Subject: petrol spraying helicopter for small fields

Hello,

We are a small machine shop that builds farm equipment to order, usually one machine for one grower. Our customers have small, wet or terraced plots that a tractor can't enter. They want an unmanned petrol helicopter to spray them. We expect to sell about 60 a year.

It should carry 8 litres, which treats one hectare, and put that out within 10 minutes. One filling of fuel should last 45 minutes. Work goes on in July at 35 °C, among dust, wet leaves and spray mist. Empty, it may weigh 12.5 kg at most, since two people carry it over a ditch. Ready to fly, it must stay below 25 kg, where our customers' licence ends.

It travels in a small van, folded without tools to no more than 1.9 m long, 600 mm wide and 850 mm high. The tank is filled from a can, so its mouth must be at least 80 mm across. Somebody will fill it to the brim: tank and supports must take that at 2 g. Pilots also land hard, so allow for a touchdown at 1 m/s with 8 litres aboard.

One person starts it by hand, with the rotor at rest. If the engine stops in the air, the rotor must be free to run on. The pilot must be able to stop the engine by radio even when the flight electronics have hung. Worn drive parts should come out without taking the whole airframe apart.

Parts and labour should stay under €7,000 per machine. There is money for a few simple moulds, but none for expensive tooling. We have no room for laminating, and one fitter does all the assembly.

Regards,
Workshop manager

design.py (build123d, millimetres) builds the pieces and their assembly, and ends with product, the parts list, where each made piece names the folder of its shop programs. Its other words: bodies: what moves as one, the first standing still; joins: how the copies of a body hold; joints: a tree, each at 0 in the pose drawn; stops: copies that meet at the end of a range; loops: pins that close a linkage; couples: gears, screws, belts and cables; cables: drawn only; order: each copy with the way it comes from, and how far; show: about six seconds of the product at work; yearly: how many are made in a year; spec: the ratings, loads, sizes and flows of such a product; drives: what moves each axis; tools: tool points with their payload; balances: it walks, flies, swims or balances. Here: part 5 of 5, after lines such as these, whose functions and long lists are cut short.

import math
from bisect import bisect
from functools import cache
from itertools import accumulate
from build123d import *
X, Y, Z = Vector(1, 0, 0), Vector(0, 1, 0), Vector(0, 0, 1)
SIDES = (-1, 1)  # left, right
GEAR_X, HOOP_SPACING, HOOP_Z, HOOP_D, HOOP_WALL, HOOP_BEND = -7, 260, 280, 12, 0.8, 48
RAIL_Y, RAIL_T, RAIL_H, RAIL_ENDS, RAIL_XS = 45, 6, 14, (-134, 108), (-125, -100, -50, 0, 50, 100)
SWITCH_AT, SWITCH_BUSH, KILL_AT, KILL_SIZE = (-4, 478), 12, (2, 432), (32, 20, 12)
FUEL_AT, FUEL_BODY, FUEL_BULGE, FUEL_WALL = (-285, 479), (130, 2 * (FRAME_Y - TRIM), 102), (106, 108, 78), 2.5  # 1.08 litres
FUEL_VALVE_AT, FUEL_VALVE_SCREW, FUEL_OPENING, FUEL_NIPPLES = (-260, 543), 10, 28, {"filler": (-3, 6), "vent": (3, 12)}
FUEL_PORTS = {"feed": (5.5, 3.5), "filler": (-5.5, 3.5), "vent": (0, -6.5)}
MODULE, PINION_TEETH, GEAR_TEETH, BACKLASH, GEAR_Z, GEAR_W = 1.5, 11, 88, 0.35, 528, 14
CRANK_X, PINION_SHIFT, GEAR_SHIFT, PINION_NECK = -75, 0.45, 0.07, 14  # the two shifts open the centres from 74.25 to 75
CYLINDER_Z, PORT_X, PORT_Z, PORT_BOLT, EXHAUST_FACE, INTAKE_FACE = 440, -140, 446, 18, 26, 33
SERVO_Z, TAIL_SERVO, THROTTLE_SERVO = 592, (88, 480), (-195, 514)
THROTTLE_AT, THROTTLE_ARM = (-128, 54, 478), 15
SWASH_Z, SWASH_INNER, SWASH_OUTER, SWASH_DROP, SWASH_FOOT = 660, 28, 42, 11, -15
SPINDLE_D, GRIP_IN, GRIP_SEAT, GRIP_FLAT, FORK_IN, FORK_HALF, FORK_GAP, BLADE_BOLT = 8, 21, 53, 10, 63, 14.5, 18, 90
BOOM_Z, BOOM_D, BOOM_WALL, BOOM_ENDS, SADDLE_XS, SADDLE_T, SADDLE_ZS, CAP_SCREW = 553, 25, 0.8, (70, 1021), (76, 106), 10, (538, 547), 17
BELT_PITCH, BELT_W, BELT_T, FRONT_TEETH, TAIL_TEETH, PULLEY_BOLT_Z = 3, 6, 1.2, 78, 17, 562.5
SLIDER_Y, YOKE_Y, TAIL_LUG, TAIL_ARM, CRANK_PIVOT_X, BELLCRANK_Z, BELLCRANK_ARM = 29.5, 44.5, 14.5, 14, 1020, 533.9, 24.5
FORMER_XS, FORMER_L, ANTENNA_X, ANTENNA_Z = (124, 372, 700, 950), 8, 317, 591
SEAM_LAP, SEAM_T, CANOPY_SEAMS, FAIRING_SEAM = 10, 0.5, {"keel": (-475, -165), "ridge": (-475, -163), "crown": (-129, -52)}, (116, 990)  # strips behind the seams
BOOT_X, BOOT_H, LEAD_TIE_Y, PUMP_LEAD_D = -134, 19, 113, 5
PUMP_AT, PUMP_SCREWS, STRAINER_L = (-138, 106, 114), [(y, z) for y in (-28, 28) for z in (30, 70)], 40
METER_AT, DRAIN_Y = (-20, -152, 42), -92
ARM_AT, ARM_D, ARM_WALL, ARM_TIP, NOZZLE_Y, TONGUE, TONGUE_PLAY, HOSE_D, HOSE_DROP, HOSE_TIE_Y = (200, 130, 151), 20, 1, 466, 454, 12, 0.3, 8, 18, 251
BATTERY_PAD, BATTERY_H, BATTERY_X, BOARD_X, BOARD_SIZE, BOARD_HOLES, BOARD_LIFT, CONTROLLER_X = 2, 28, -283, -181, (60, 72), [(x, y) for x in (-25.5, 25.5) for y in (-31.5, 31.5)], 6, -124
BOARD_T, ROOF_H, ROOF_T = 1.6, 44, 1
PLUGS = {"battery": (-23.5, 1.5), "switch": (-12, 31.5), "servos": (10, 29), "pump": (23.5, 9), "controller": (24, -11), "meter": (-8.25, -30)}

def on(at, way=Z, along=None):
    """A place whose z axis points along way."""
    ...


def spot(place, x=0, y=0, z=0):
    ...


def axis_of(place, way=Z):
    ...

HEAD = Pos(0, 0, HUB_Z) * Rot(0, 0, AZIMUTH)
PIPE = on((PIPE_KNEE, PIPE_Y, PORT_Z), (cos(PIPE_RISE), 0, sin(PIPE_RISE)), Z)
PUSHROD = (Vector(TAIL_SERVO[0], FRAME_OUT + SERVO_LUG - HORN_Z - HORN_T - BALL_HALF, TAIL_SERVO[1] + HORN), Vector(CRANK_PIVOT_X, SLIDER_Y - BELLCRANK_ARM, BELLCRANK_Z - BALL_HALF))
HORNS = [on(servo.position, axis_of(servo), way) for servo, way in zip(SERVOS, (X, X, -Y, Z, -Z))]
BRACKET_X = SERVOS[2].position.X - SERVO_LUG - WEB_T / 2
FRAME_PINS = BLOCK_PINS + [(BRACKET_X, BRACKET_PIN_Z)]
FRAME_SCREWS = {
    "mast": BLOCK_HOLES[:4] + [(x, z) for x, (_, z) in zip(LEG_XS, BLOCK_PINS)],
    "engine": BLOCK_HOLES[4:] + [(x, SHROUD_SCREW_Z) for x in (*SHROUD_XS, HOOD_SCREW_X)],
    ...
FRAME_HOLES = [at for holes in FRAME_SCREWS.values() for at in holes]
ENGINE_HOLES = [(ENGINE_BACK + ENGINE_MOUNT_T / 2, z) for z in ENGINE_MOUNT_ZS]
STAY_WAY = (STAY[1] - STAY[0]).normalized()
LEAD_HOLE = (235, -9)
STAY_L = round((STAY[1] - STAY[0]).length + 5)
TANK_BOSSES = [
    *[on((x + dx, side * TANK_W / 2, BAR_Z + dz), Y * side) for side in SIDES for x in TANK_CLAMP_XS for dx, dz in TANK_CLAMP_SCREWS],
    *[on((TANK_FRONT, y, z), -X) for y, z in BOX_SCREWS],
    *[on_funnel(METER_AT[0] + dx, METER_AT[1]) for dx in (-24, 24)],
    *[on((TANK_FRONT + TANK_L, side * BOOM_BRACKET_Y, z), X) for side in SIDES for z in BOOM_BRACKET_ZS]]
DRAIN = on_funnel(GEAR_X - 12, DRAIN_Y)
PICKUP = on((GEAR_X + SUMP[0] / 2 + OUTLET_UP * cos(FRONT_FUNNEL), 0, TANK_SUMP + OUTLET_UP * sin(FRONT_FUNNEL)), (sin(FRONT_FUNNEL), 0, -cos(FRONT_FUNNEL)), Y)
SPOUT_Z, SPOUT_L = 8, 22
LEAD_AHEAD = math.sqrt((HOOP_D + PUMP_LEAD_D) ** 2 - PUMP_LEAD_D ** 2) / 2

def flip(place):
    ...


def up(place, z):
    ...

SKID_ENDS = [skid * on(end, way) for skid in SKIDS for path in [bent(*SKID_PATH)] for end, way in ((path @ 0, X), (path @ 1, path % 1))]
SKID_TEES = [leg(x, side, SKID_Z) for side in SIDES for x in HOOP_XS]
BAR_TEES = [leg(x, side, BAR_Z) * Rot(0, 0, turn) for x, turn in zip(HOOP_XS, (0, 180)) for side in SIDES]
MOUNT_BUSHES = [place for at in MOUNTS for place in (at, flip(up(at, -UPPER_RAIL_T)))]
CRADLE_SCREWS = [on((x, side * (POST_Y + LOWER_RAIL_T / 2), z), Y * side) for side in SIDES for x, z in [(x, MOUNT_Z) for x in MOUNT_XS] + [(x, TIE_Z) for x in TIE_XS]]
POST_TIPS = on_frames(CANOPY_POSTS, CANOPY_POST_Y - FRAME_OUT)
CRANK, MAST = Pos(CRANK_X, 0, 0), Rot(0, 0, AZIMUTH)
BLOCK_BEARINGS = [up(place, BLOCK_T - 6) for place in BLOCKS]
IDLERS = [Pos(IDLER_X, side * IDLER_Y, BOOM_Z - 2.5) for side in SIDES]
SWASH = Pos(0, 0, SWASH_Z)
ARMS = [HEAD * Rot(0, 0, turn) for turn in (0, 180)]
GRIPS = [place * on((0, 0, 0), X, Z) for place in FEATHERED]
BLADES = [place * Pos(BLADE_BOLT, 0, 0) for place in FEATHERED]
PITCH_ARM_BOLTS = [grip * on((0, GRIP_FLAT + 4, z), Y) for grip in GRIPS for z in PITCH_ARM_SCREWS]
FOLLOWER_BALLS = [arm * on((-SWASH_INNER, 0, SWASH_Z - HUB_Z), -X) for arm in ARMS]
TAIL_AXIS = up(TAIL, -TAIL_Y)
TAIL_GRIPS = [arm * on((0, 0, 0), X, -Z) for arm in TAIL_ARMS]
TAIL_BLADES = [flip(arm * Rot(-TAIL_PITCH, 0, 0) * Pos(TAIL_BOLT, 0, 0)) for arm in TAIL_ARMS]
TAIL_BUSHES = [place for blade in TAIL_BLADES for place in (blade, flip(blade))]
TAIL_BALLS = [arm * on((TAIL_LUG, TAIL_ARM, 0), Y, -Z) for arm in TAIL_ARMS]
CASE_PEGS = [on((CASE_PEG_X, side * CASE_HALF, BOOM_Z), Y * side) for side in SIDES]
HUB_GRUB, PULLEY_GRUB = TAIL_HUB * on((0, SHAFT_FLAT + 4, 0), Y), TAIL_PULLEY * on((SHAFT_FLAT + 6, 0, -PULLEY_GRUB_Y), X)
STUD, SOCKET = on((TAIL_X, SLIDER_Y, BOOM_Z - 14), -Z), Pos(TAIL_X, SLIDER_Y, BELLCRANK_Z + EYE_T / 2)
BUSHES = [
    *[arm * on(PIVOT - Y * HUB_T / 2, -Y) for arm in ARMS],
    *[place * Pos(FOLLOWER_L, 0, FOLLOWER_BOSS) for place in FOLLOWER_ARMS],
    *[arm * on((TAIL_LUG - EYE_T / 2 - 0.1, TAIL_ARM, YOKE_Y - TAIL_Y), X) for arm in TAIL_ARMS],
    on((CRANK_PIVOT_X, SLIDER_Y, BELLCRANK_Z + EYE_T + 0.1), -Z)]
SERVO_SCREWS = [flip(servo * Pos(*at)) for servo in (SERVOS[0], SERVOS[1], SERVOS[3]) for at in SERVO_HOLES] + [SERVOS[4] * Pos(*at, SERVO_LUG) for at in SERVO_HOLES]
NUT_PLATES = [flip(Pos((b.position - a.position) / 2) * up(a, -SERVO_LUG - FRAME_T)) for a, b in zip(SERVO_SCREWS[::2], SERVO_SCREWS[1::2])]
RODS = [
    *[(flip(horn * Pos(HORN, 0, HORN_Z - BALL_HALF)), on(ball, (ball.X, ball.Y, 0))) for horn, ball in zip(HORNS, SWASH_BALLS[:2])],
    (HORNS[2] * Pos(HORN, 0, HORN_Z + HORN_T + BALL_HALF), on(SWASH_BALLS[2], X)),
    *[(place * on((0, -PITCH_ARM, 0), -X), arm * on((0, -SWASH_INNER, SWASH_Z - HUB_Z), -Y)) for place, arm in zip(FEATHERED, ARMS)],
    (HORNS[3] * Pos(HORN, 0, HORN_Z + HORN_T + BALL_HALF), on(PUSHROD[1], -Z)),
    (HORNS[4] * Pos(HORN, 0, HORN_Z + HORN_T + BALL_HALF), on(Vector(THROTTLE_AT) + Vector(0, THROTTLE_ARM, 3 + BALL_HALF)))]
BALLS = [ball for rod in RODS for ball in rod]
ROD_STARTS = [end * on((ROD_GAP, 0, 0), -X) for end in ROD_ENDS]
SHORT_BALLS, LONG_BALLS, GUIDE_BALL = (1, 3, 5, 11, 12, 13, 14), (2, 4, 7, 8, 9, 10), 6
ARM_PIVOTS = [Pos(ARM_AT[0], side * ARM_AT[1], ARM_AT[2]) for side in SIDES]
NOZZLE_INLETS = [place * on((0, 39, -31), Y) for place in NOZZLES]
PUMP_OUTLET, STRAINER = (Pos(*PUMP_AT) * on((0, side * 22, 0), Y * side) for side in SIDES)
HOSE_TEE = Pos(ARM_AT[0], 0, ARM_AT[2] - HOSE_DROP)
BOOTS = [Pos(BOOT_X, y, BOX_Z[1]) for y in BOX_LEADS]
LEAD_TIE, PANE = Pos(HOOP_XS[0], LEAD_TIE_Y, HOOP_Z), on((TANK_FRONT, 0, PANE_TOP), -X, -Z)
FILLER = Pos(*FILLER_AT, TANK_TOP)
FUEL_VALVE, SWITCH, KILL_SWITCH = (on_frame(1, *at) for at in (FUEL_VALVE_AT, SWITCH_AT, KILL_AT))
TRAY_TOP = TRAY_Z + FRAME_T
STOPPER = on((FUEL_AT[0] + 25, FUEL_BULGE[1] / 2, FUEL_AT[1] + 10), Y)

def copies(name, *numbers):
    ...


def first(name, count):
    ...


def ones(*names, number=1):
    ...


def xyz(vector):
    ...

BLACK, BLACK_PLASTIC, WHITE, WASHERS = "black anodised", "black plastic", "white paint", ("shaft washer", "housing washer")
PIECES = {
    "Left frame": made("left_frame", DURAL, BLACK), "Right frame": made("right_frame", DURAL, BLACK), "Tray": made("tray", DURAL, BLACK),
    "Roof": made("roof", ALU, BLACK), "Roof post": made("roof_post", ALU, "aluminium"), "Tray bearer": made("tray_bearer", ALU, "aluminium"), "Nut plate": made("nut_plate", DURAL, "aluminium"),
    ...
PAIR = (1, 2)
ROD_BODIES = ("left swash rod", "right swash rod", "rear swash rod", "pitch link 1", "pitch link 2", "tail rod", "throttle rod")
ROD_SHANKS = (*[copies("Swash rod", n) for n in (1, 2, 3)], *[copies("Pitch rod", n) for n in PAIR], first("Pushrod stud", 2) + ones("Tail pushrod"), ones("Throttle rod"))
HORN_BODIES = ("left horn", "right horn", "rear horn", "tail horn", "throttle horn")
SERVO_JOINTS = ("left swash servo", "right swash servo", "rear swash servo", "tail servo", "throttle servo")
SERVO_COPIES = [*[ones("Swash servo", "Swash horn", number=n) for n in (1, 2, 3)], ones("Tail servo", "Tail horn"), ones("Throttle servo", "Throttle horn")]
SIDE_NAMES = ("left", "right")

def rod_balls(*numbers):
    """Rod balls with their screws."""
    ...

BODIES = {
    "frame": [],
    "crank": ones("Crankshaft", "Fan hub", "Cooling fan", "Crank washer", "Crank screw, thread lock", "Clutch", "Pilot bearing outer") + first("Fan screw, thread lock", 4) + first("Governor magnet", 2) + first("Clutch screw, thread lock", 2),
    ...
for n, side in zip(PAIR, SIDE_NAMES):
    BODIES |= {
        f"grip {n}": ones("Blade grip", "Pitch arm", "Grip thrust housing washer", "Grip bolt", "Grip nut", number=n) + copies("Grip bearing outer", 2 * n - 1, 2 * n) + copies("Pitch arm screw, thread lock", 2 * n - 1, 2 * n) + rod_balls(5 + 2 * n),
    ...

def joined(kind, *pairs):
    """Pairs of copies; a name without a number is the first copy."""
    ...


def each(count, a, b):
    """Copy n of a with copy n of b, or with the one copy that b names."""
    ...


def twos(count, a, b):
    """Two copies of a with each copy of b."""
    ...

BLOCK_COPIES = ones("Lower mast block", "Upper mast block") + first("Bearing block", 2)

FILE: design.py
FORMERS = ones("Root former", "Stay former", "Middle former", "Fin former")
JOINS = [
    *joined("press", *zip(first("Block bearing outer", 4), BLOCK_COPIES), ("Mast thrust housing washer", "Lower mast block"), ("Freewheel", "Gear hub"), ("Swash race", "Swash inner ring"),
            ("Swash bearing inner", "Swash inner ring"), ("Swash bearing outer", "Swash outer ring"), *twos(4, "Grip bearing outer", "Blade grip"), *each(2, "Grip thrust housing washer", "Blade grip"),
            *each(2, "Head damper", "Rotor hub-1"), *each(2, "Tail bearing outer", "Tail case-1"), *twos(4, "Tail grip bearing outer", "Tail grip"), *each(2, "Tail thrust housing washer", "Tail grip"),
            *twos(4, "Skid plug", "Skid"), ("Fuel stopper", "Fuel tank"), ("Slider socket", "Bellcrank"), *each(2, "Idler outer", "Idler roller"), *each(2, "Hood standoff", "Cylinder hood-1"),
            *zip(first("Frame pin", 2 * len(FRAME_PINS)), 2 * (BLOCK_COPIES + ones("Swash bracket"))), *twos(8, "Rubber mount", "Mount post"), *[(f"Rubber mount-{n}", f"Upper rail-{(n + 3) // 4}") for n in range(1, 9)]),
    *joined("press", ("Freewheel", "Freewheel sleeve")),  # the rollers wedge on the sleeve under drive, and let the rotor run on when the engine stops
    *joined("press", *each(2, "Block bearing inner", "Mast-1"), *each(4, "Tail grip bearing inner", "Tail hub-1"), ("Pilot bearing inner", "Pinion")),  # close slide fits: each ring is kept in place by its balls and its outer ring
    *joined("press", *each(2, "Nozzle insert", "Nozzle clamp")),  # knurled, and melted in
    *joined("clamp", ("Mast collar", "Mast"), ("Rotor hub", "Mast"), ("Freewheel sleeve", "Mast"), *each(2, "Boom cap", "Boom-1"), ("Exhaust coupler", "Exhaust header"), ("Exhaust coupler", "Tuned pipe"), ("Pipe band", "Tuned pipe"),
            ("Pipe band", "Pipe stay"), *[(f"{part} hoop clamp-{n}", f"Hoop-{2 - n % 2}") for part in ("Upper", "Lower") for n in range(1, 5)], *each(2, "Nozzle clamp", "Spray arm")),
    *joined("glue", ("Clutch liner", "Clutch bell"), *each(2, "Governor magnet", "Cooling fan-1"), ("Speed sensor", "Engine"), ("Pilot bearing outer", "Clutch"),
            *twos(4, "Tail blade bush", "Tail rotor blade"),
            *[(f"{shell} {seam} strip", f"{side} {shell.lower()}") for shell, seams in (("Canopy", CANOPY_SEAMS), ("Fairing", ("keel", "ridge"))) for seam in seams for side in ("Left", "Right")],
            ("Slider bearing inner", "Slider sleeve"), ("Slider bearing outer", "Slider ring"), ("Slider yoke", "Slider sleeve"), ("Front flange", "Front pulley"), ("Heat shield", "Left fairing"), ("Ignition kill switch", "Right frame"),
            *[(f"Nut plate-{n}", "Left frame" if n < 3 else "Right frame") for n in range(1, len(NUT_PLATES) + 1)],
            *each(2, "Pushrod stud", "Tail pushrod-1"), ("Pulley flange", "Tail pulley"), ("Tail case", "Boom"), *[(former, piece) for former in FORMERS for piece in ("Boom", "Left fairing", "Right fairing")],
            *[(foot, half) for foot in ("Upper fin", "Lower fin", "Antenna bracket") for half in ("Left fairing", "Right fairing")], ("Left fairing", "Right fairing"), ("Left canopy", "Right canopy"), ("Pipe stay", "Stay former"), ("Antenna bracket", "Satellite antenna"),
            ("Battery pad", "Tray"), ("Controller pad", "Tray"), ("Controller pad", "Flight controller"), ("Radio receiver", "Left frame"), ("Servo regulator", "Right frame"),
            *twos(4, "Skid tee", "Skid"), *[(f"Skid tee-{n}", f"Hoop-{2 - n % 2}") for n in range(1, 5)], *twos(4, "Bar tee", "Hoop"), *[(f"Bar tee-{n}", f"Tank bar-{2 - n % 2}") for n in range(1, 5)],
            *twos(4, "Tank clamp", "Tank bar"), *each(2, "Boom bracket", "Centre tube-1"), *each(2, "Arm hinge", "Centre tube-1"), *each(2, "Spray arm", "Arm root")),
    *joined("weld", ("Header flange", "Exhaust header")),  # TIG
    *joined("weld", *[(piece, "Spray tank") for piece in ones("Filler neck", "Drain plug") + first("Tank boss", len(TANK_BOSSES))]),  # spin-welded; no screw passes through the tank's wall
    *joined("weld", ("Level pane", "Spray tank"), ("Pickup fitting", "Spray tank")),  # by hot gas, all round
    *joined("snap", *each(2, "Lead boot", "Pump box-1")),
    *joined("tie", ("Battery strap", "Battery"), ("Battery strap", "Tray"), ("Lead tie", "Hoop"), *each(2, "Hose tie", "Spray arm"), *[(f"Hose tie-{n}", piece) for n in (3, 4) for piece in ("Centre tube", "Hose tee")]),
]


def joint(name, kind, parent, child, place, **more):
    return {"name": name, "type": kind, "on": parent, "moves": child, "at": xyz(place.position), "axis": xyz(axis_of(place)), **more}


def ball_loop(a, b, place):
    return {"type": "ball", "between": [a, b], "at": xyz(place.position), "axis": xyz(axis_of(place))}


FOLD, TAIL_FOLD = [-104, 119], [-109, 109]
JOINTS = [
    joint("main rotor", "hinge", "frame", "mast", flip(BLOCK_BEARINGS[1])),
    joint("clutch", "hinge", "frame", "pinion", BLOCK_BEARINGS[3]),
    joint("engine", "hinge", "frame", "crank", up(CRANK, 460)),
    joint("tail rotor", "hinge", "frame", "tail shaft", TAIL_AXIS),
    # The three swash servos go to their ends together, for collective; between them the controller keeps the swashplate's tilt under 10 degrees
    *[joint(name, "hinge", "frame", body, on(spot(horn, z=8), axis_of(horn, Z) * way), range=[-travel, travel])
      for name, body, horn, way, travel in zip(SERVO_JOINTS, HORN_BODIES, HORNS, (-1, 1, 1, 1, 1), (28, 28, 28, 17, 27))],
    joint("collective", "slide", "mast", "swash ball", SWASH),
    joint("cyclic", "ball", "swash ball", "swash inner", SWASH),
    joint("swash bearing", "hinge", "swash inner", "swash outer", up(SWASH, SWASH_FOOT + 3.5)),
    *[joint(body, "ball", parent, body, rod[0]) for body, parent, rod in zip(ROD_BODIES, (*HORN_BODIES[:3], "grip 1", "grip 2", *HORN_BODIES[3:]), RODS) if "pitch" not in body],
    joint("throttle", "hinge", "frame", "throttle", up(Pos(*THROTTLE_AT), -10)),
    joint("bellcrank", "hinge", "frame", "bellcrank", up(BUSHES[6], 2)),
    joint("tail slider", "slide", "tail shaft", "slider", up(TAIL_AXIS, SLIDER_Y)),
    joint("slider bearing", "hinge", "slider", "slider ring", up(TAIL_AXIS, SLIDER_Y)),
    joint("filler cap", "screw", "frame", "filler cap", up(FILLER, 15), pitch=4, range=[0, 1900], comes_out=True),
]
LOOPS = [
    *[ball_loop(body, other, rod[1]) for body, other, rod in zip(ROD_BODIES, ["swash outer"] * 3 + ["swash inner"] * 2 + ["bellcrank", "throttle"], RODS)],
    {"type": "slot", "between": ["frame", "swash outer"], "at": [BRACKET_X, 0, SWASH_Z - SWASH_DROP], "axis": xyz(X), "along": xyz(Z)},
    ball_loop("bellcrank", "slider ring", SOCKET),
]
for k, (n, side) in enumerate(zip(PAIR, SIDE_NAMES)):
    JOINTS += [
        joint(f"blade pitch {n}", "hinge", "mast", f"grip {n}", up(GRIPS[k], GRIP_IN + 2.5)),
        joint(f"pitch link {n}", "ball", f"grip {n}", f"pitch link {n}", RODS[3 + k][0]),
        joint(f"blade fold {n}", "hinge", f"grip {n}", f"blade {n}", BLADES[k], range=FOLD, holds_by=ones("Main rotor blade", "Blade grip", number=n)),
        joint(f"follower arm {n}", "hinge", "mast", f"follower arm {n}", up(BUSHES[k], 2)),
        joint(f"follower link {n}", "hinge", f"follower arm {n}", f"follower link {n}", up(BUSHES[2 + k], 2)),
        joint(f"tail pitch {n}", "hinge", "tail shaft", f"tail grip {n}", up(TAIL_GRIPS[k], 9.5)),
        joint(f"tail blade fold {n}", "hinge", f"tail grip {n}", f"tail blade {n}", TAIL_BLADES[k], range=TAIL_FOLD, holds_by=[f"Tail blade bush-{2 * n - 1}", f"Tail grip-{n}"]),
        joint(f"tail link {n}", "hinge", "slider", f"tail link {n}", up(BUSHES[4 + k], 2)),
        joint(f"idler {n}", "hinge", "frame", f"idler {n}", up(IDLERS[k], 2.5)),
        joint(f"{side} arm fold", "hinge", "frame", f"{side} spray arm", on(ARM_PIVOTS[k].position, Z * -SIDES[k]), range=[0, 90], holds_by=ones("Arm root", "Arm hinge", number=n))]
    LOOPS += [ball_loop(f"follower link {n}", "swash inner", FOLLOWER_BALLS[k]), ball_loop(f"tail link {n}", f"tail grip {n}", TAIL_BALLS[k])]
STOPS = [{"joint": f"{side} arm fold", "at": at, "between": ones("Arm root", "Arm hinge", number=n)} for n, side in zip(PAIR, SIDE_NAMES) for at in (0, 90)]
REDUCTION = GEAR_TEETH / PINION_TEETH
COUPLES = [
    {"follows": "clutch", "drive": "main rotor", "ratio": REDUCTION, "between": ["Pinion-1", "Main gear-1"]},
    {"follows": "engine", "drive": "clutch", "ratio": 1, "between": ["Clutch-1", "Clutch liner-1"], "friction": True},
    {"follows": "tail rotor", "drive": "main rotor", "ratio": FRONT_TEETH / TAIL_TEETH, "between": ["Tail pulley-1", "Front pulley-1"], "belt": "Tail belt-1"},
]
DRIVES = [
    # The engine's 2 N m through 8 to 1, less the mesh's loss; three quarters of it for lasting work
    {"joint": "main rotor", "by": ones("Engine", "Crankshaft"), "rated": 12, "peak": 15.3, "speed": round(12000 / REDUCTION * 6)},
    *[{"joint": name, "by": pair, "rated": rated, "peak": peak, "speed": speed} for name, pair, (rated, peak, speed) in
      zip(SERVO_JOINTS, SERVO_COPIES, [(1.2, 3.5, 600)] * 3 + [(0.4, 1.2, 1000), (0.3, 0.8, 400)])],
]


def put(names, way=None, travel=20):
    """A step; a name without a number is the first copy."""
    names = [n if n[-1].isdigit() or n[0] == "@" else f"{n}-1" for n in ([names] if isinstance(names, str) else names)]
    way = axis_of(way) if isinstance(way, Location) else way
    return [{"put": names, **({"from": xyz(way), "travel": travel} if way is not None else {})}]


def drive_in(name, places, numbers=None, travel=20):
    """Screws, nuts and plugs, each along its own axis: one step for each direction."""
    ways = {}
    for n in numbers or range(1, len(places) + 1):
        ways.setdefault(tuple(xyz(axis_of(places[n - 1]))), []).append(f"{name}-{n}")
    return [step for way, names in ways.items() for step in put(names, way, travel)]


def group(name, way, travel, *steps):
    """Built aside, then put in; way is a direction, or a list of moves."""
    fitting = [{"put": [f"@{name}"], "path": [xyz(move) for move in way]}] if isinstance(way, list) else put(f"@{name}", way, travel)
    return [{"group": name, "steps": [step for some in steps for step in some]}, *fitting]


def wound(name, how="wound"):
    return [{**put(name)[0], "in_place": how}]


def rings(name, n=1, parts=("inner", "outer")):
    return [f"{name} {part}-{n}" for part in parts]


def half(count, side):
    """The numbers of the copies on one side, where the left ones come first."""
    return range(1 + count * (side > 0), 1 + count * (1 + (side > 0)))


def block_with_bearing(n):
    return put(BLOCK_COPIES[n - 1]) + put(rings("Block bearing", n), BLOCK_BEARINGS[n - 1], 10)


def rod_end_steps(n):
    return put(f"Rod lock nut-{n}", ROD_STARTS[n - 1], 12) + put(ones("Rod end", "Rod ball", number=n), ROD_STARTS[n - 1], 12)


def ball_screws(k):
    return [step for n in (2 * k + 1, 2 * k + 2) if n != GUIDE_BALL for step in put(rod_balls(n)[1], BALLS[n - 1], 15)]


def rod(k, way, travel=0):
    """A rod with both its ends, laid in place and screwed on."""
    return group(ROD_BODIES[k], way, travel, put(ROD_SHANKS[k]), rod_end_steps(2 * k + 1), rod_end_steps(2 * k + 2)) + ball_screws(k)


def keeper_steps(*numbers):
    return put(copies("Keeper washer", *numbers), -Z, 4) + put(copies("Keeper screw, thread lock", *numbers), -Z, 8)

def servo_screws(*servos):
    return drive_in("Servo screw, thread lock", SERVO_SCREWS, [4 * k + n for k in servos for n in (1, 2, 3, 4)], 10)


def pivot(n):
    return put(f"Pivot bush-{n}", BUSHES[n - 1], 6) + put(f"Pivot screw, thread lock-{n}", BUSHES[n - 1], 11)


def frame_steps(side):
    name, out = ("Left frame", "Right frame")[side > 0], Y * side
    posts, n = half(2, side), 1 + (side > 0)
    return [
        *put(name), *wound(f"Tank edge trim-{n}"), *wound(f"Lead edge trim-{n}"),  # bent round and pushed onto the window's edge
        *put(copies("Nut plate", *(range(3, 9) if side > 0 else PAIR)), -out, 5), *put(copies("Canopy post", *posts), out), *put(copies("Canopy post screw, thread lock", *posts), -out, 10),
        *put(f"Frame rail-{n}", out), *fasten(side, rail=(2, 3, 5)), *put(copies("Rail nut", *half(3, side)), -out, 7)]


def fasten(side, pins=(), screws=(), rail=(), engine=()):
    """Pins and screws through one frame, numbered as on the left one; the frame screws go by what they hold."""
    screws = [1 + FRAME_HOLES.index(at) for held in screws for at in FRAME_SCREWS[held]]
    kinds = (("Frame pin", len(FRAME_PINS), pins), ("Frame screw, thread lock", len(FRAME_HOLES), screws), ("Rail screw, thread lock", len(RAIL_XS), rail), ("Engine mount screw, thread lock", len(ENGINE_HOLES), engine))
    return [step for name, count, numbers in kinds if numbers for step in put(copies(name, *[half(count, side)[n - 1] for n in numbers]), Y * side, 16)]


def upper_rail_steps(side):
    n, mounts, out = 1 + (side > 0), half(2, side), Y * side
    return [
        *group(f"upper rail {n}", -Z, 20, put(f"Upper rail-{n}"), drive_in("Rubber mount", MOUNT_BUSHES, half(4, side), 6), put(copies("Mount post", *mounts), out, 16),
               put(copies("Mount washer", *mounts), -out, 4), put(copies("Mount screw, thread lock", *mounts), -out, 12)),
        *put(copies("Upper rail screw, thread lock", *half(3, side)), -Z, 22)]


def grip_steps(k):
    n, out = k + 1, axis_of(GRIPS[k])
    return [
        *put(f"Head shim-{n}", out, 46),
        *group(f"grip {n}", out, 46, put(f"Blade grip-{n}"), put(rings("Grip bearing", 2 * n - 1), -out, 8), put(rings("Grip thrust", n, WASHERS), out, 54), put(f"Head shim-{n + 2}", out, 50), put(rings("Grip bearing", 2 * n), out, 50),
               put(f"Pitch arm-{n}", PITCH_ARM_BOLTS[2 * k]), drive_in("Pitch arm screw, thread lock", PITCH_ARM_BOLTS, (2 * n - 1, 2 * n), 10)),
        *put(f"Spindle washer-{n}", out, 52), *put(f"Spindle screw, thread lock-{n}", out, 62)]


def tail_grip_steps(k):
    n, out = k + 1, axis_of(TAIL_GRIPS[k])
    return [
        *group(f"tail grip {n}", out, 20, put(f"Tail grip-{n}"), put(rings("Tail grip bearing", 2 * n - 1), -out, 6), put(rings("Tail thrust", n, WASHERS), out, 34),
               put(f"Tail shim-{n}", out, 30), put(rings("Tail grip bearing", 2 * n), out, 30)),
        *put(f"Tail hub washer-{n}", out, 25), *put(f"Tail hub screw, thread lock-{n}", out, 31)]


def spray_arm_steps(k):
    n, out = k + 1, Y * SIDES[k]
    return [
        *group(f"spray arm {n}", out, 30, put(f"Arm root-{n}"), put(f"Spray arm-{n}", out, 25), put(f"Nozzle clamp-{n}", out, 25), put(f"Nozzle clamp screw-{n}", Z, 22), put(f"Nozzle clamp nut-{n}", -Z, 8),
               put(f"Nozzle insert-{n}", -Z, 10), put(ones("Nozzle body", "Nozzle tip", number=n), -Z, 12), put(f"Nozzle inlet-{n}", -out, 10), wound(f"Hose tie-{n}", "tied")),
        *put(f"Clamp lever-{n}", Z, 38), *put(f"Lever nut-{n}", -Z, 10)]


HEAD_SIDE = axis_of(HEAD, Y)
ORDER = [
    # The mechanics are built on the right frame
    *frame_steps(1), *put("Main switch", -Y, 30), *put("Switch nut", Y, 28), *put("Fuel filler valve", Y), *put(first("Fuel valve screw, thread lock", 2), -Y, 10),
    *group("mast", -Y, 120,
           put("Freewheel sleeve"), group("main gear", Z, 48, put("Gear hub"), put("Freewheel", Z, 28), put("Main gear", Z, 22), put(first("Gear screw, thread lock", 6), Z, 14)),
           put("Front pulley", Z, 22), put("Front flange", Z, 14), put("Mast", Z, 70), put("Pulley bolt", -HEAD_SIDE, 32), put("Pulley nut", HEAD_SIDE, 8),
           put("Freewheel washer", -Z, 24), group("lower block", -Z, 20, block_with_bearing(1), put(rings("Mast thrust", 1, WASHERS), -Z, 10)), put("Mast washer", -Z, 8), put("Mast screw, thread lock", -Z, 18),
           group("upper block", Z, 110, block_with_bearing(2)), put("Mast collar", Z, 100), put("Collar screw, thread lock", Y, 20)),
    *fasten(1, pins=(1, 2), screws=["mast"]),
    *group("engine", [X * -4, Y * -130], 0,
           put(["Engine", "Crankshaft"]), put("Engine mount", X), put(first("Engine bolt, thread lock", 4), X, 22), put("Engine bed", -Z), put(first("Bed bolt, thread lock", 2), -Z, 24), put("Speed sensor", Z),
           group("fan", Z, 22, put("Fan hub"), put("Cooling fan", Z, 28), put(first("Governor magnet", 2), -Z, 8), put(first("Fan screw, thread lock", 4), Z, 28)),
           put("Crank washer", Z, 12), put("Crank screw, thread lock", Z, 26), put("Fan shroud", Z, 40),
           group("hood", Z, 100, put("Cylinder hood"), *[put(f"Hood standoff-{n}", Y * -side, 8) for n, side in zip(PAIR, SIDES)]), put(first("Hood screw, thread lock", 4), Z, 8),
           put("Clutch", Z), put(first("Clutch screw, thread lock", 2), Z, 18), put(rings("Pilot bearing"), Z, 8),
           group("pinion", Z, 16, put("Pinion"), put("Clutch bell", -Z, 20), put("Clutch liner", -Z, 12), group("lower pinion block", Z, 36, block_with_bearing(3)),
                 put("Pinion spacer", Z, 30), group("upper pinion block", Z, 24, block_with_bearing(4)), put("Pinion washer", Z, 14), put("Pinion nut", Z, 14))),
    # The pins fix the gears' mesh and the pilot bearing lines the engine up under the pinion; only then are the engine's screws tightened
    *fasten(1, pins=(3, 4), screws=["engine"], rail=(1,), engine=(1, 2, 3)),
    *group("idlers", -Y, 90, put("Idler bar"), *[group(f"idler {n}", -Z, 10, put(f"Idler roller-{n}"), put(rings("Idler", n), -Z, 10)) for n in PAIR], put(first("Idler screw, thread lock", 2), -Z, 14)),
    *fasten(1, screws=["idlers"]),
    *put(ones("Boom bulkhead", "Boom saddle", "Frame brace") + first("Frame spacer", 5), -Y, 90), *fasten(1, screws=["webs"], rail=(4, 6)),
    *group("fuel tank", -Y, 120, put("Fuel tank"), put("Fuel stopper", Y, 14)),
    *group("tray", -Y, 90,
           put("Tray"), put("Tray bearer", -Z), put(first("Tray screw, thread lock", 2), Z, 10), put(first("Board spacer", 4), Z), put("Power board", Z), put(first("Board screw, thread lock", 4), -Z, 18), put(first("Roof post", 4), Z),
           put("Controller pad", Z), put("Flight controller", Z), put("Battery pad", Z), put("Battery", Z), wound("Battery strap")),
    *fasten(1, screws=["tray"]), *put(["Servo regulator", "Ignition kill switch"], Y),
    *group("left frame", -Y, 40, frame_steps(-1)), *fasten(-1, pins=(1, 2, 3, 4), screws=["mast", "engine", "idlers", "webs", "tray"], rail=(1, 4, 6), engine=(1, 2, 3)), *put("Radio receiver", -Y),
    *put("Boom", X, 60), *put(first("Boom cap", 2), Z, 14), *put(first("Boom cap screw, thread lock", 4), Z, 18),
    # Servos, carburettor and swashplate
    *group("swash bracket", Z, 60, put("Swash bracket"), put(SERVO_COPIES[2], X, 30), put(first("Rear servo screw, thread lock", 4), X, 12),
           group(ROD_BODIES[2], -X, 10, put(ROD_SHANKS[2]), rod_end_steps(5), rod_end_steps(6)), ball_screws(2)),
    *[step for side in SIDES for step in fasten(side, pins=(5,), screws=["bracket"])],
    *put(SERVO_COPIES[0], -Y, 20), *put(SERVO_COPIES[1], Y, 20), *put(SERVO_COPIES[4], Y, 30), *servo_screws(0, 1, 3),
    *put(["Carburettor", "Throttle lever"], Y), *put(copies("Port bolt, thread lock", 3, 4), Y, 45), *rod(6, Y + Z, 20),
    *group("swashplate", Z, 78, put("Swash outer ring"), put(rings("Swash bearing"), -Z, 10), keeper_steps(4, 5, 6),
           put("Swash inner ring", Z, 12), keeper_steps(1, 2, 3), put(["Swash ball", "Swash race"], Z, 12)),
    *[step for k, side in enumerate(SIDES) for step in rod(k, [Z * 10, Vector(-2, -1.5 * side, 0), Z * 35, Y * (25 * side)])], *put("Guide sleeve", X, 20), *put("Guide screw, thread lock", X, 32),
    # Boom and tail
    *[step for former, x in zip(FORMERS, FORMER_XS) for step in put(former, X, BOOM_ENDS[1] - x + 10)],
    *group("tail case", X, 30,
           put("Tail case"), put(rings("Tail bearing", 1), -Y, 8), put(rings("Tail bearing", 2), Y, 8),
           group("tail pulley", X, 40, put("Tail pulley"), put("Pulley flange", -Y)), put("Tail shaft", Y, 90), put("Pulley set screw, thread lock", PULLEY_GRUB, 30), put(first("Tail shaft clip", 2), X, 12)),
    *drive_in("Boom peg screw, thread lock", CASE_PEGS, None, 7),
    *wound("Tail belt", "threaded"),  # the closed belt goes round the front pulley before the mast, and is drawn down the boom and round the tail pulley before the tail shaft
    *group("slider", Y, 48, put("Slider sleeve"), put("Slider yoke", Y, 8), group("slider ring", -Y, 8, put("Slider ring"), put(rings("Slider bearing"), Y, 8), put(["Slider stud", "Slider socket"], -Z, 8))),
    *put("Bellcrank", -Z), *pivot(7),
    *group("tail rod", [X * 10, (PUSHROD[1] - PUSHROD[0]).normalized() * 970], None, put("Tail pushrod"), drive_in("Pushrod stud", ROD_STARTS[10:12], None, 25), rod_end_steps(12)), *rod_end_steps(11),
    *put(SERVO_COPIES[3], Y, 20), *servo_screws(2), *ball_screws(5),
    *put("Fairing keel strip", -Z), *put("Fairing ridge strip", Z), *put("Left fairing", -Y, 50), *put("Right fairing", Y, 50), *put("Upper fin", Z), *put("Lower fin", -Z),
    *put("Antenna bracket", Z), *put("Satellite antenna", Z), *put("Heat shield", -Y),
    *group("tail rotor", Y, 16, put("Tail hub"), tail_grip_steps(0), tail_grip_steps(1)), *put("Tail set screw, thread lock", HUB_GRUB, 6),
    *[step for k, n in enumerate(PAIR) for step in put(ones("Tail link", "Tail link ball", number=n), TAIL_BALLS[k], 12) + put(f"Arm ball screw, thread lock-{8 + n}", TAIL_BALLS[k], 15) + pivot(4 + n)],
    # Exhaust
    *group("header", -Y, 30, put("Exhaust header"), put("Header flange", Y, 6), wound("Header wrap")), *put(copies("Port bolt, thread lock", 1, 2), -Y, 14),
    *put("Exhaust coupler", PIPE, 26), *put("Tuned pipe", PIPE, 22), *wound("Pipe band", "opened"), *put("Pipe stay", STAY_WAY, STAY_L + 5),
    # Head
    *group("head", Z, 34, put("Rotor hub"), put("Head damper-1", GRIPS[0], 9), put("Head damper-2", GRIPS[1], 9), put("Spindle", GRIPS[0], 90), grip_steps(0), grip_steps(1)),
    *put("Hub bolt", -HEAD_SIDE, 32), *put("Hub nut", HEAD_SIDE, 10),
    *[step for k, n in enumerate(PAIR) for step in put(f"Follower arm-{n}", BUSHES[k], 16) + pivot(n) + put(ones("Follower link", "Follower ball", number=n), FOLLOWER_BALLS[k], 12)
      + put(f"Arm ball screw, thread lock-{6 + n}", FOLLOWER_BALLS[k], 15) + pivot(2 + n) + rod(3 + k, axis_of(ARMS[k], -Y), 20)],
    # Cradle, landing gear and sprayer
    *upper_rail_steps(-1), *upper_rail_steps(1),
    *put("Lower rail-1", -Y), *put(first("Tie rod", 2), Y), *put("Lower rail-2", Y), *drive_in("Cradle screw, thread lock", CRADLE_SCREWS, None, 14), *put(first("Riser", 4), -Z),
    *group("landing gear", -Z, 20,
           put("Hoop"), *[put(f"Bar tee-{n}", flip(BAR_TEES[n - 1]), 210) for n in PAIR], put(first("Tank bar", 2), X, 22), put(copies("Tank clamp", 1, 3), X, 210), put(copies("Tank clamp", 2, 4), X, 75),
           group("rear hoop", X, 22, put("Hoop-2"), *[put(f"Bar tee-{n}", flip(BAR_TEES[n - 1]), 210) for n in (3, 4)]),
           *[group(f"skid {n}", flip(SKID_TEES[2 * n - 1]), 25, put(f"Skid-{n}"), put(f"Skid tee-{2 * n - 1}", X, 320), put(f"Skid tee-{2 * n}", X, 60), drive_in("Skid plug", SKID_ENDS, (2 * n - 1, 2 * n), 12)) for n in PAIR],
           put(first("Upper hoop clamp", 4), Z), put(first("Lower hoop clamp", 4), -Z), put(copies("Hoop clamp screw, thread lock", 5, 6, 7, 8), Z, 27),
           put(first("Hoop clamp screw, thread lock", 4), -Z, 27), put(first("Damper post", 4), Z), put(first("Carrier strap", 2), Z), put(first("Post top screw, thread lock", 4), Z, 12),
           put(first("Strap stop", 2), Z), put(first("Stop screw", 2), Z, 18), put(first("Stop nut", 2), -Z, 8)),
    *put(first("Riser screw, thread lock", 4), -Z, 32),
    *group("spray tank", -Z, 280,
           put("Spray tank"), drive_in("Tank boss", TANK_BOSSES, None, 8), put("Level pane", -X - Z),
           put("Filler neck", Z), put("Filler cap", Z, 24), put("Drain plug", DRAIN, 6), put("Pickup fitting", PICKUP, 6),
           put("Meter bracket", TANK_BOSSES[19]), put(copies("Tank screw, thread lock", 4, 5), TANK_BOSSES[19], 12), put("Flow meter", -Y), put("Meter tapping screw", -Y, 15)),
    *drive_in("Tank clamp screw, thread lock", TANK_BOSSES[:16], None, 22),
    *group("pump box", -X, 30, put("Pump box"), put("Spray pump", X, 60), put(first("Sprayer tapping screw", 4), X, 60), put("Pump outlet", -Y, 24), put("Suction strainer", Y, 45), put(first("Lead boot", 2), Z, 6)),
    *put(first("Tank screw, thread lock", 3), -X, 12), *put("Box lid", Y, 10), *put(first("Lid tapping screw", 4), Y, 11), *wound("Lead tie", "tied"),
    *group("spray boom", X, 20, put("Centre tube"), *[put(f"Boom bracket-{n}", Y * side, 70) + put(f"Arm hinge-{n}", Y * side, 26) for n, side in zip(PAIR, SIDES)]), *put(copies("Tank screw, thread lock", 6, 7, 8, 9), X, 12),
    *put("Hose tee", -Z), *wound("Hose tie-3", "tied"), *wound("Hose tie-4", "tied"),
    *spray_arm_steps(0), *spray_arm_steps(1),
    # Roof, canopy and blades
    {"put": ones("Roof"), "path": [[0, 0, 3], [-30, 0, 0], [0, 0, 40]]}, *put(first("Roof screw, thread lock", 4), Z, 8),
    *group("canopy", -X, 490, put("Left canopy"), put([f"Canopy {seam} strip" for seam in CANOPY_SEAMS], Y), put("Right canopy", Y), drive_in("Canopy grommet", POST_TIPS, None, 8)),
    *[step for n, side in zip(PAIR, SIDES) for step in put(ones("Front canopy screw", "Rear canopy screw", number=n), Y * side, 15)],
    *[step for k, n in enumerate(PAIR) for step in [
        *put(f"Main rotor blade-{n}", GRIPS[k], 32), *put(f"Grip bolt-{n}", BLADES[k], 42), *put(f"Grip nut-{n}", flip(BLADES[k]), 12),
        *group(f"tail blade {n}", TAIL_GRIPS[k], 18, put(f"Tail rotor blade-{n}"), drive_in("Tail blade bush", TAIL_BUSHES, (2 * n - 1, 2 * n), 8)),
        *put(f"Tail grip bolt-{n}", TAIL_BLADES[k], 27), *put(f"Tail grip nut-{n}", flip(TAIL_BLADES[k]), 8)]],
]


def cable(d, finish, *points):
    """Runs through points on the frame, or through (body, point)."""
    bodies, spots = zip(*[(p[0], Vector(p[1])) if isinstance(p, tuple) and len(p) == 2 else ("frame", Vector(p)) for p in points])
    legs = [(b - a).normalized() for a, b in zip(spots, spots[1:])]
    ways = [legs[0], *((a + b).normalized() for a, b in zip(legs, legs[1:])), legs[-1]]
    return {"d": d, "finish": finish, "through": [[body, xyz(at), xyz(way)] for body, at, way in zip(bodies, spots, ways)]}


def plug(name, rise=16):
    """The start of a lead, straight up from its plug on the power board."""
    return [(BOARD_X + PLUGS[name][0], PLUGS[name][1], TRAY_TOP + BOARD_LIFT + z) for z in (BOARD_T, rise)]


def port(x, y, rise=7):
    """The end of a lead, straight down into the flight controller."""
    return [(CONTROLLER_X + x, y, TRAY_TOP + 21 + z) for z in (rise, 0)]


def fuel_port(name, *depths):
    return [spot(STOPPER, *FUEL_PORTS[name], z) for z in depths]


def fuel_nipple(name):
    return [spot(FUEL_VALVE, x, *FUEL_NIPPLES[name]) for x in (-22, -27)]


def pump_lead(k):
    way, (x, y, z) = SIDES[k], BOOTS[k].position
    tied = [spot(LEAD_TIE, -LEAD_AHEAD, dy, way * PUMP_LEAD_D / 2) for dy in (-6, 0, 6)]
    return cable(PUMP_LEAD_D, LEAD, *[Vector(p) + X * (3 * way) for p in plug("pump", 22)], *[Vector(p) + Vector(2, 2.5, 0) * way for p in PUMP_LEAD_WAY], *tied,
                 (x - 10, y - 7, 271 + 2 * way), (x - 2, y - 1, 252), (x, y, z + BOOT_H), (x, y, z - 4), (x - 2, y - 6, 198 - 2 * way), (PUMP_AT[0], PUMP_AT[1] + 19, 191 - 4 * way))


def arm_hose(k):
    (x, _, z), side, arm = ARM_AT, SIDES[k], f"{SIDE_NAMES[k]} spray arm"
    inlet = spot(NOZZLE_INLETS[k], z=8)
    return cable(HOSE_D, "clear", (x, side * 17, z - HOSE_DROP), (x, side * 44, z - HOSE_DROP - 1), (x, side * 100, z - 32), (arm, (x, side * 180, z - 30)), (arm, (x, side * HOSE_TIE_Y, z - HOSE_DROP)),
                 (arm, (x, side * 320, z - 25)), (arm, inlet - Y * (side * 25)), (arm, inlet))


LEAD, RED_LEAD, FUEL_LINE = "black rubber", "red rubber", "yellow rubber"
PUMP_LEAD_WAY = [(-165, 12, 575), (-180, 15, 579), (-212, 20, 578), (-222, 35, 574), (-223, 50, 558), (-223, 50, 500), (-215, 52, 430), (-175, 54, 404), (-147, 58, 392), (-152, 59, 372), (-184, 60, 362),
                 (-192, 64, 335), (-168, 84, 303), (-151, 96, 285)]
# Rails
#   11.1 V, 18 A peak: battery, by an XT60 plug and 3.3 mm2 leads, through the power board's 30 A fuse and its MOSFET switch. It feeds the other three.
#     The main switch carries only the gate's current: when on, it earths the gate, so wet contacts can't lift it; a bounced contact or a broken lead leaves the supply on.
#   11.1 V, 2.3 A: the sprayer, behind its own 5 A fuse: the pump, switched by the board's second MOSFET, and a 5 V regulator, limited to 0.1 A, for the flow meter alone.
#     The meter's pulses reach the controller through 10 k, so that no short in the sprayer touches the flight controls.
#   7.4 V, 10 A (20 A peak): servo regulator (15 A peak in, by an XT30 plug), to the controller's servo bus and the five servos (4 A each at stall), which hold their own drivers and potentiometers.
#   5 V, 1 A: converter on the power board, to the controller, and from it to the receiver, the kill switch's input, the satellite antenna and the speed sensor.
# Stop: the transmitter's stop switch works the kill switch from a channel of the receiver, without the controller, and earths the magneto; so does loss of the 5 V rail.
#   The controller shuts the throttle and stops the pump, and a reset of it leaves the engine running. The magneto's short screened pair shares no earth with the electronics.
# Each lead of 3 mm is a bundle, and each of the regulator's a silicone pair of 2 mm2, with a keyed plug, tied to the frame; cores, plugs and ties are not drawn
CABLES = [
    *[cable(4.2, colour, *[Vector(p) + Y * (3.6 * way) for p in (*plug("battery", 27), (-208.5, 1.5, 577), (-218.5, 1.5, 581), (-229.5, 1.5, 578), (-233, 1.5, 570), (-233, 1.5, TRAY_TOP + BATTERY_PAD + BATTERY_H))])
      for way, colour in zip(SIDES, (LEAD, RED_LEAD))],
    cable(3, LEAD, *plug("switch", 18), (-188, 27, 569), (-172, 22, 571), (-152, 24, 577), (-133, 30, 576), (-127, 42, 564), (-123, 52, 551), (-112, 54, 533), (-85, 53, 512), (-10, 52, 500), (30, 51, 462), (42, 41, 436), (32, 20, 438), (12, 2, 462),
          spot(SWITCH, z=-31), spot(SWITCH, z=-22)),
    cable(4.5, RED_LEAD, *plug("servos", 22), (-175, 32, 574), (-184, 40, 578), (-192, 47, 574), (-196, 50, 562), (-196, 50, 556)),  # to the servo regulator
    cable(4.5, RED_LEAD, (-168, 51, 550), (-158, 51, 550), (-142, 48, 552), (-137, 38, 560), (-137, 29, 571), (-138, 20, 572), *port(-15, 14)),  # from it
    cable(3, LEAD, *plug("controller", 22), (-153, -11, 571), (-144, -11, 571), *port(-16, -11)),
    cable(3, LEAD, (-168, -48, 550), (-158, -48, 550), (-138, -45, 555), (-132, -32, 565), (-131, -23, 568), *port(-7, -18)),  # receiver
    *[cable(3, LEAD, (-41, side * 66, 602), (-41, side * 66, 608), (-52, side * 62, 614), (-68, side * 50, 602), (-80, side * 38, 592), (-102, side * 22, 576), *port(16, side * 17)) for side in SIDES],
    cable(3, LEAD, (82, -10, 596), (82, -17, 596), (72, -27, 597), (BRACKET_X, -27, 597), (25, -18, 594), (-20, -12, 590), (-70, -12, 586), (-98, -4, 577), *port(16, 0)),  # rear swash servo
    cable(3, LEAD, (58, 64, TAIL_SERVO[1]), (48, 64, TAIL_SERVO[1]), (0, 60, 503), (-80, 49, 517), (-104, 48, 540), (-112, 42, 558), (-114, 30, 568), *port(9, 17)),  # tail servo
    cable(3, LEAD, (-165, 22, 514), (-157, 22, 514), (-115, 30, 517), (-96, 32, 530), (-94, 30, 552), (-98, 22, 568), (-108, 13, 570), *port(9, 10)),  # throttle servo
    cable(3, LEAD, (CRANK_X, 27.7, 471.5), (CRANK_X, 33, 470.5), (-76, 43, 468), (-80, 56, 469), (-85, 62, 482), (-93, 58, 500), (-108, 47, 526), (-120, 45, 552), (-121, 34, 565), (-122, 24, 568), *port(2, 17)),  # speed sensor
    cable(4, LEAD, (CRANK_X + 14, 28.8, 446), (-57, 38, 446), (-49, 49, 444), (-30, 52, 435), spot(KILL_SWITCH, -KILL_SIZE[0] / 2 - 5, z=7), spot(KILL_SWITCH, -KILL_SIZE[0] / 2, z=7)),  # magneto
    cable(3, LEAD, spot(KILL_SWITCH, KILL_SIZE[0] / 2, z=6), spot(KILL_SWITCH, KILL_SIZE[0] / 2 + 5, z=6), (33, 47, 448), (26, 46, 478), (0, 47, 494), (-25, 54, 495), (-55, 61, 502), (-84, 61, 520), (-97, 52, 546), (-99, 38, 558), (-99, 0, 560),
          (-102, -30, 560), (-116, -45, 556), (-140, -50, 543), (-158, -48, 539), (-168, -48, 539)),  # from the kill switch to the receiver
    cable(3, LEAD, (ANTENNA_X - 42, -3, 600), (262, -5, 600), (243, -8, 594), (*LEAD_HOLE, 583), (222, -13, 574), (170, -19, 570), (FORMER_XS[0], -20, 569), (100, -20, 576), (78, -25, 586), (BRACKET_X, -27, 588), (25, -20, 583), (-20, -13, 579), (-70, -14, 578), (-98, -12, 574), *port(16, -9)),
    *[pump_lead(k) for k in range(2)],
    cable(4, LEAD, (METER_AT[0] + 10, METER_AT[1] + 20, METER_AT[2]), (METER_AT[0] + 14, METER_AT[1] + 30, METER_AT[2]), (52, -92, 45), (96, -40, 76), (99, 0, 120), (99, 30, 190), (99, 64, 232), (101, 82, 264),
          (103, 83, 295), (100, 84, 322), (96, 68, 332), (95, 59, 350), (92, 57, 392), (60, 54, 425), (36, 56, 468), (2, 60, 492), (-50, 68, 498), (-92, 68, 520), (-106, 56, 548), (-108, 38, 571), (-120, 14, 580), (-146, -12, 580), (-178, -25, 577),
          *plug("meter", 22)[::-1]),  # flow meter, in a braided sleeve
    # Fuel: clunk to stopper, stopper to carburettor, filler valve to stopper, the vent's riser to the tank's top, and stopper to the valve's breather
    cable(4, FUEL_LINE, (FUEL_AT[0], -10, 435), (-274, 12, 452), (-258, 28, 479), *fuel_port("feed", -16, -11)),
    cable(4, FUEL_LINE, *fuel_port("feed", 8, 12), (-243, 75, 481), (-205, 66, 455), (-176, 56, 442), (PORT_X - 23, 56, PORT_Z - 4)),
    cable(4, FUEL_LINE, *fuel_nipple("filler"), (-299, 49, 541), (-304, 54, 526), (-301, 62, 505), (-290, 69, 490), (-277, 73.5, 485.5), (-269, 71.5, 485.5), *fuel_port("filler", 12, 8)),
    cable(3.5, "brass", *fuel_port("vent", -11, -16), (-261, 27, 501), (-264, 19, 513), (-267, 16, 525)),
    cable(4, FUEL_LINE, *fuel_nipple("vent"), (-294, 56, 535), (-295, 62, 522), (-290, 68, 508), (-281, 72, 499), (-271, 73.5, 496), (-263.5, 71.5, 495.5), *fuel_port("vent", 12, 8)),
    # Spray hoses: the tank's outlet to the strainer, pump to flow meter, flow meter to tee, and tee to each nozzle
    cable(HOSE_D, "clear", *[spot(PICKUP, SPOUT_L + x, z=SPOUT_Z) for x in (-9, 6)], (36, 62, 33), (18, 115, 56), (-12, 164, 78), (-55, 194, 98), (-100, 208, 111), (-128, 198, 114),
          *[spot(STRAINER, z=STRAINER_L + z) for z in (4, -9)]),
    cable(HOSE_D, "clear", spot(PUMP_OUTLET, z=28), spot(PUMP_OUTLET, z=44), (-130, -12, 102), (-118, -70, 68), (-98, -122, 44), (-66, -150, 42), (METER_AT[0] - 32, *METER_AT[1:])),
    cable(HOSE_D, "clear", (METER_AT[0] + 32, *METER_AT[1:]), (40, -152, 42), (110, -140, 44), (165, -85, 38), (170, -20, 46), (188, 6, 70), (ARM_AT[0], 0, 98), spot(HOSE_TEE, z=-17)),
    *[arm_hose(k) for k in range(2)],
]

product = {
    "name": "Agricultural spraying helicopter drone",
    "yearly": 60,
    "pieces": PIECES,
    "bodies": BODIES,
    "joins": JOINS,
    "joints": JOINTS,
    "stops": STOPS,
    "loops": LOOPS,
    "couples": COUPLES,
    "drives": DRIVES,
    "cables": CABLES,
    "order": ORDER,
    "balances": True,
    "tools": [{"on": "Spray tank-1", "at": [GEAR_X, 0, 150], "payload_kg": 8}],
    "show": [
        {"move": {"throttle servo": 25, "main rotor": 360}, "seconds": 1.5},
        {"move": {"main rotor": 900, "left swash servo": 20, "right swash servo": 20, "rear swash servo": 20, "tail servo": 14}, "seconds": 1.5, "steady": True},
        {"move": {"main rotor": 1440, "rear swash servo": -5, "tail servo": -14}, "seconds": 1.5, "steady": True},
        {"move": {"main rotor": 1800, "left swash servo": 0, "right swash servo": 0, "rear swash servo": 0, "tail servo": 0, "throttle servo": 0}, "seconds": 1.5}],
    "spec": {
        "grams": 9800, "size": [None, None, 740], "volts": 11.1, "run_hours": 0.75, "rpm": 1500,
        "hot": {"Exhaust header-1": 280, "Header flange-1": 250, "Tuned pipe-1": 170},  # estimates, in the rotor's downwash
        "loads": [{"on": "Spray tank-1", "newtons": 230, "way": xyz(-Z)}],  # at 2 g, filled to the brim with 11.7 litres
        # From the pickup the spray goes on through the hoses among the cables, and leaves the nozzles at 3 bar
        "flows": [{"of": "water", "bar": 0, "in": xyz(spot(FILLER, z=20)), "out": xyz(spot(PICKUP, SPOUT_L - 2, z=SPOUT_Z)), "bore": 4}]},
}
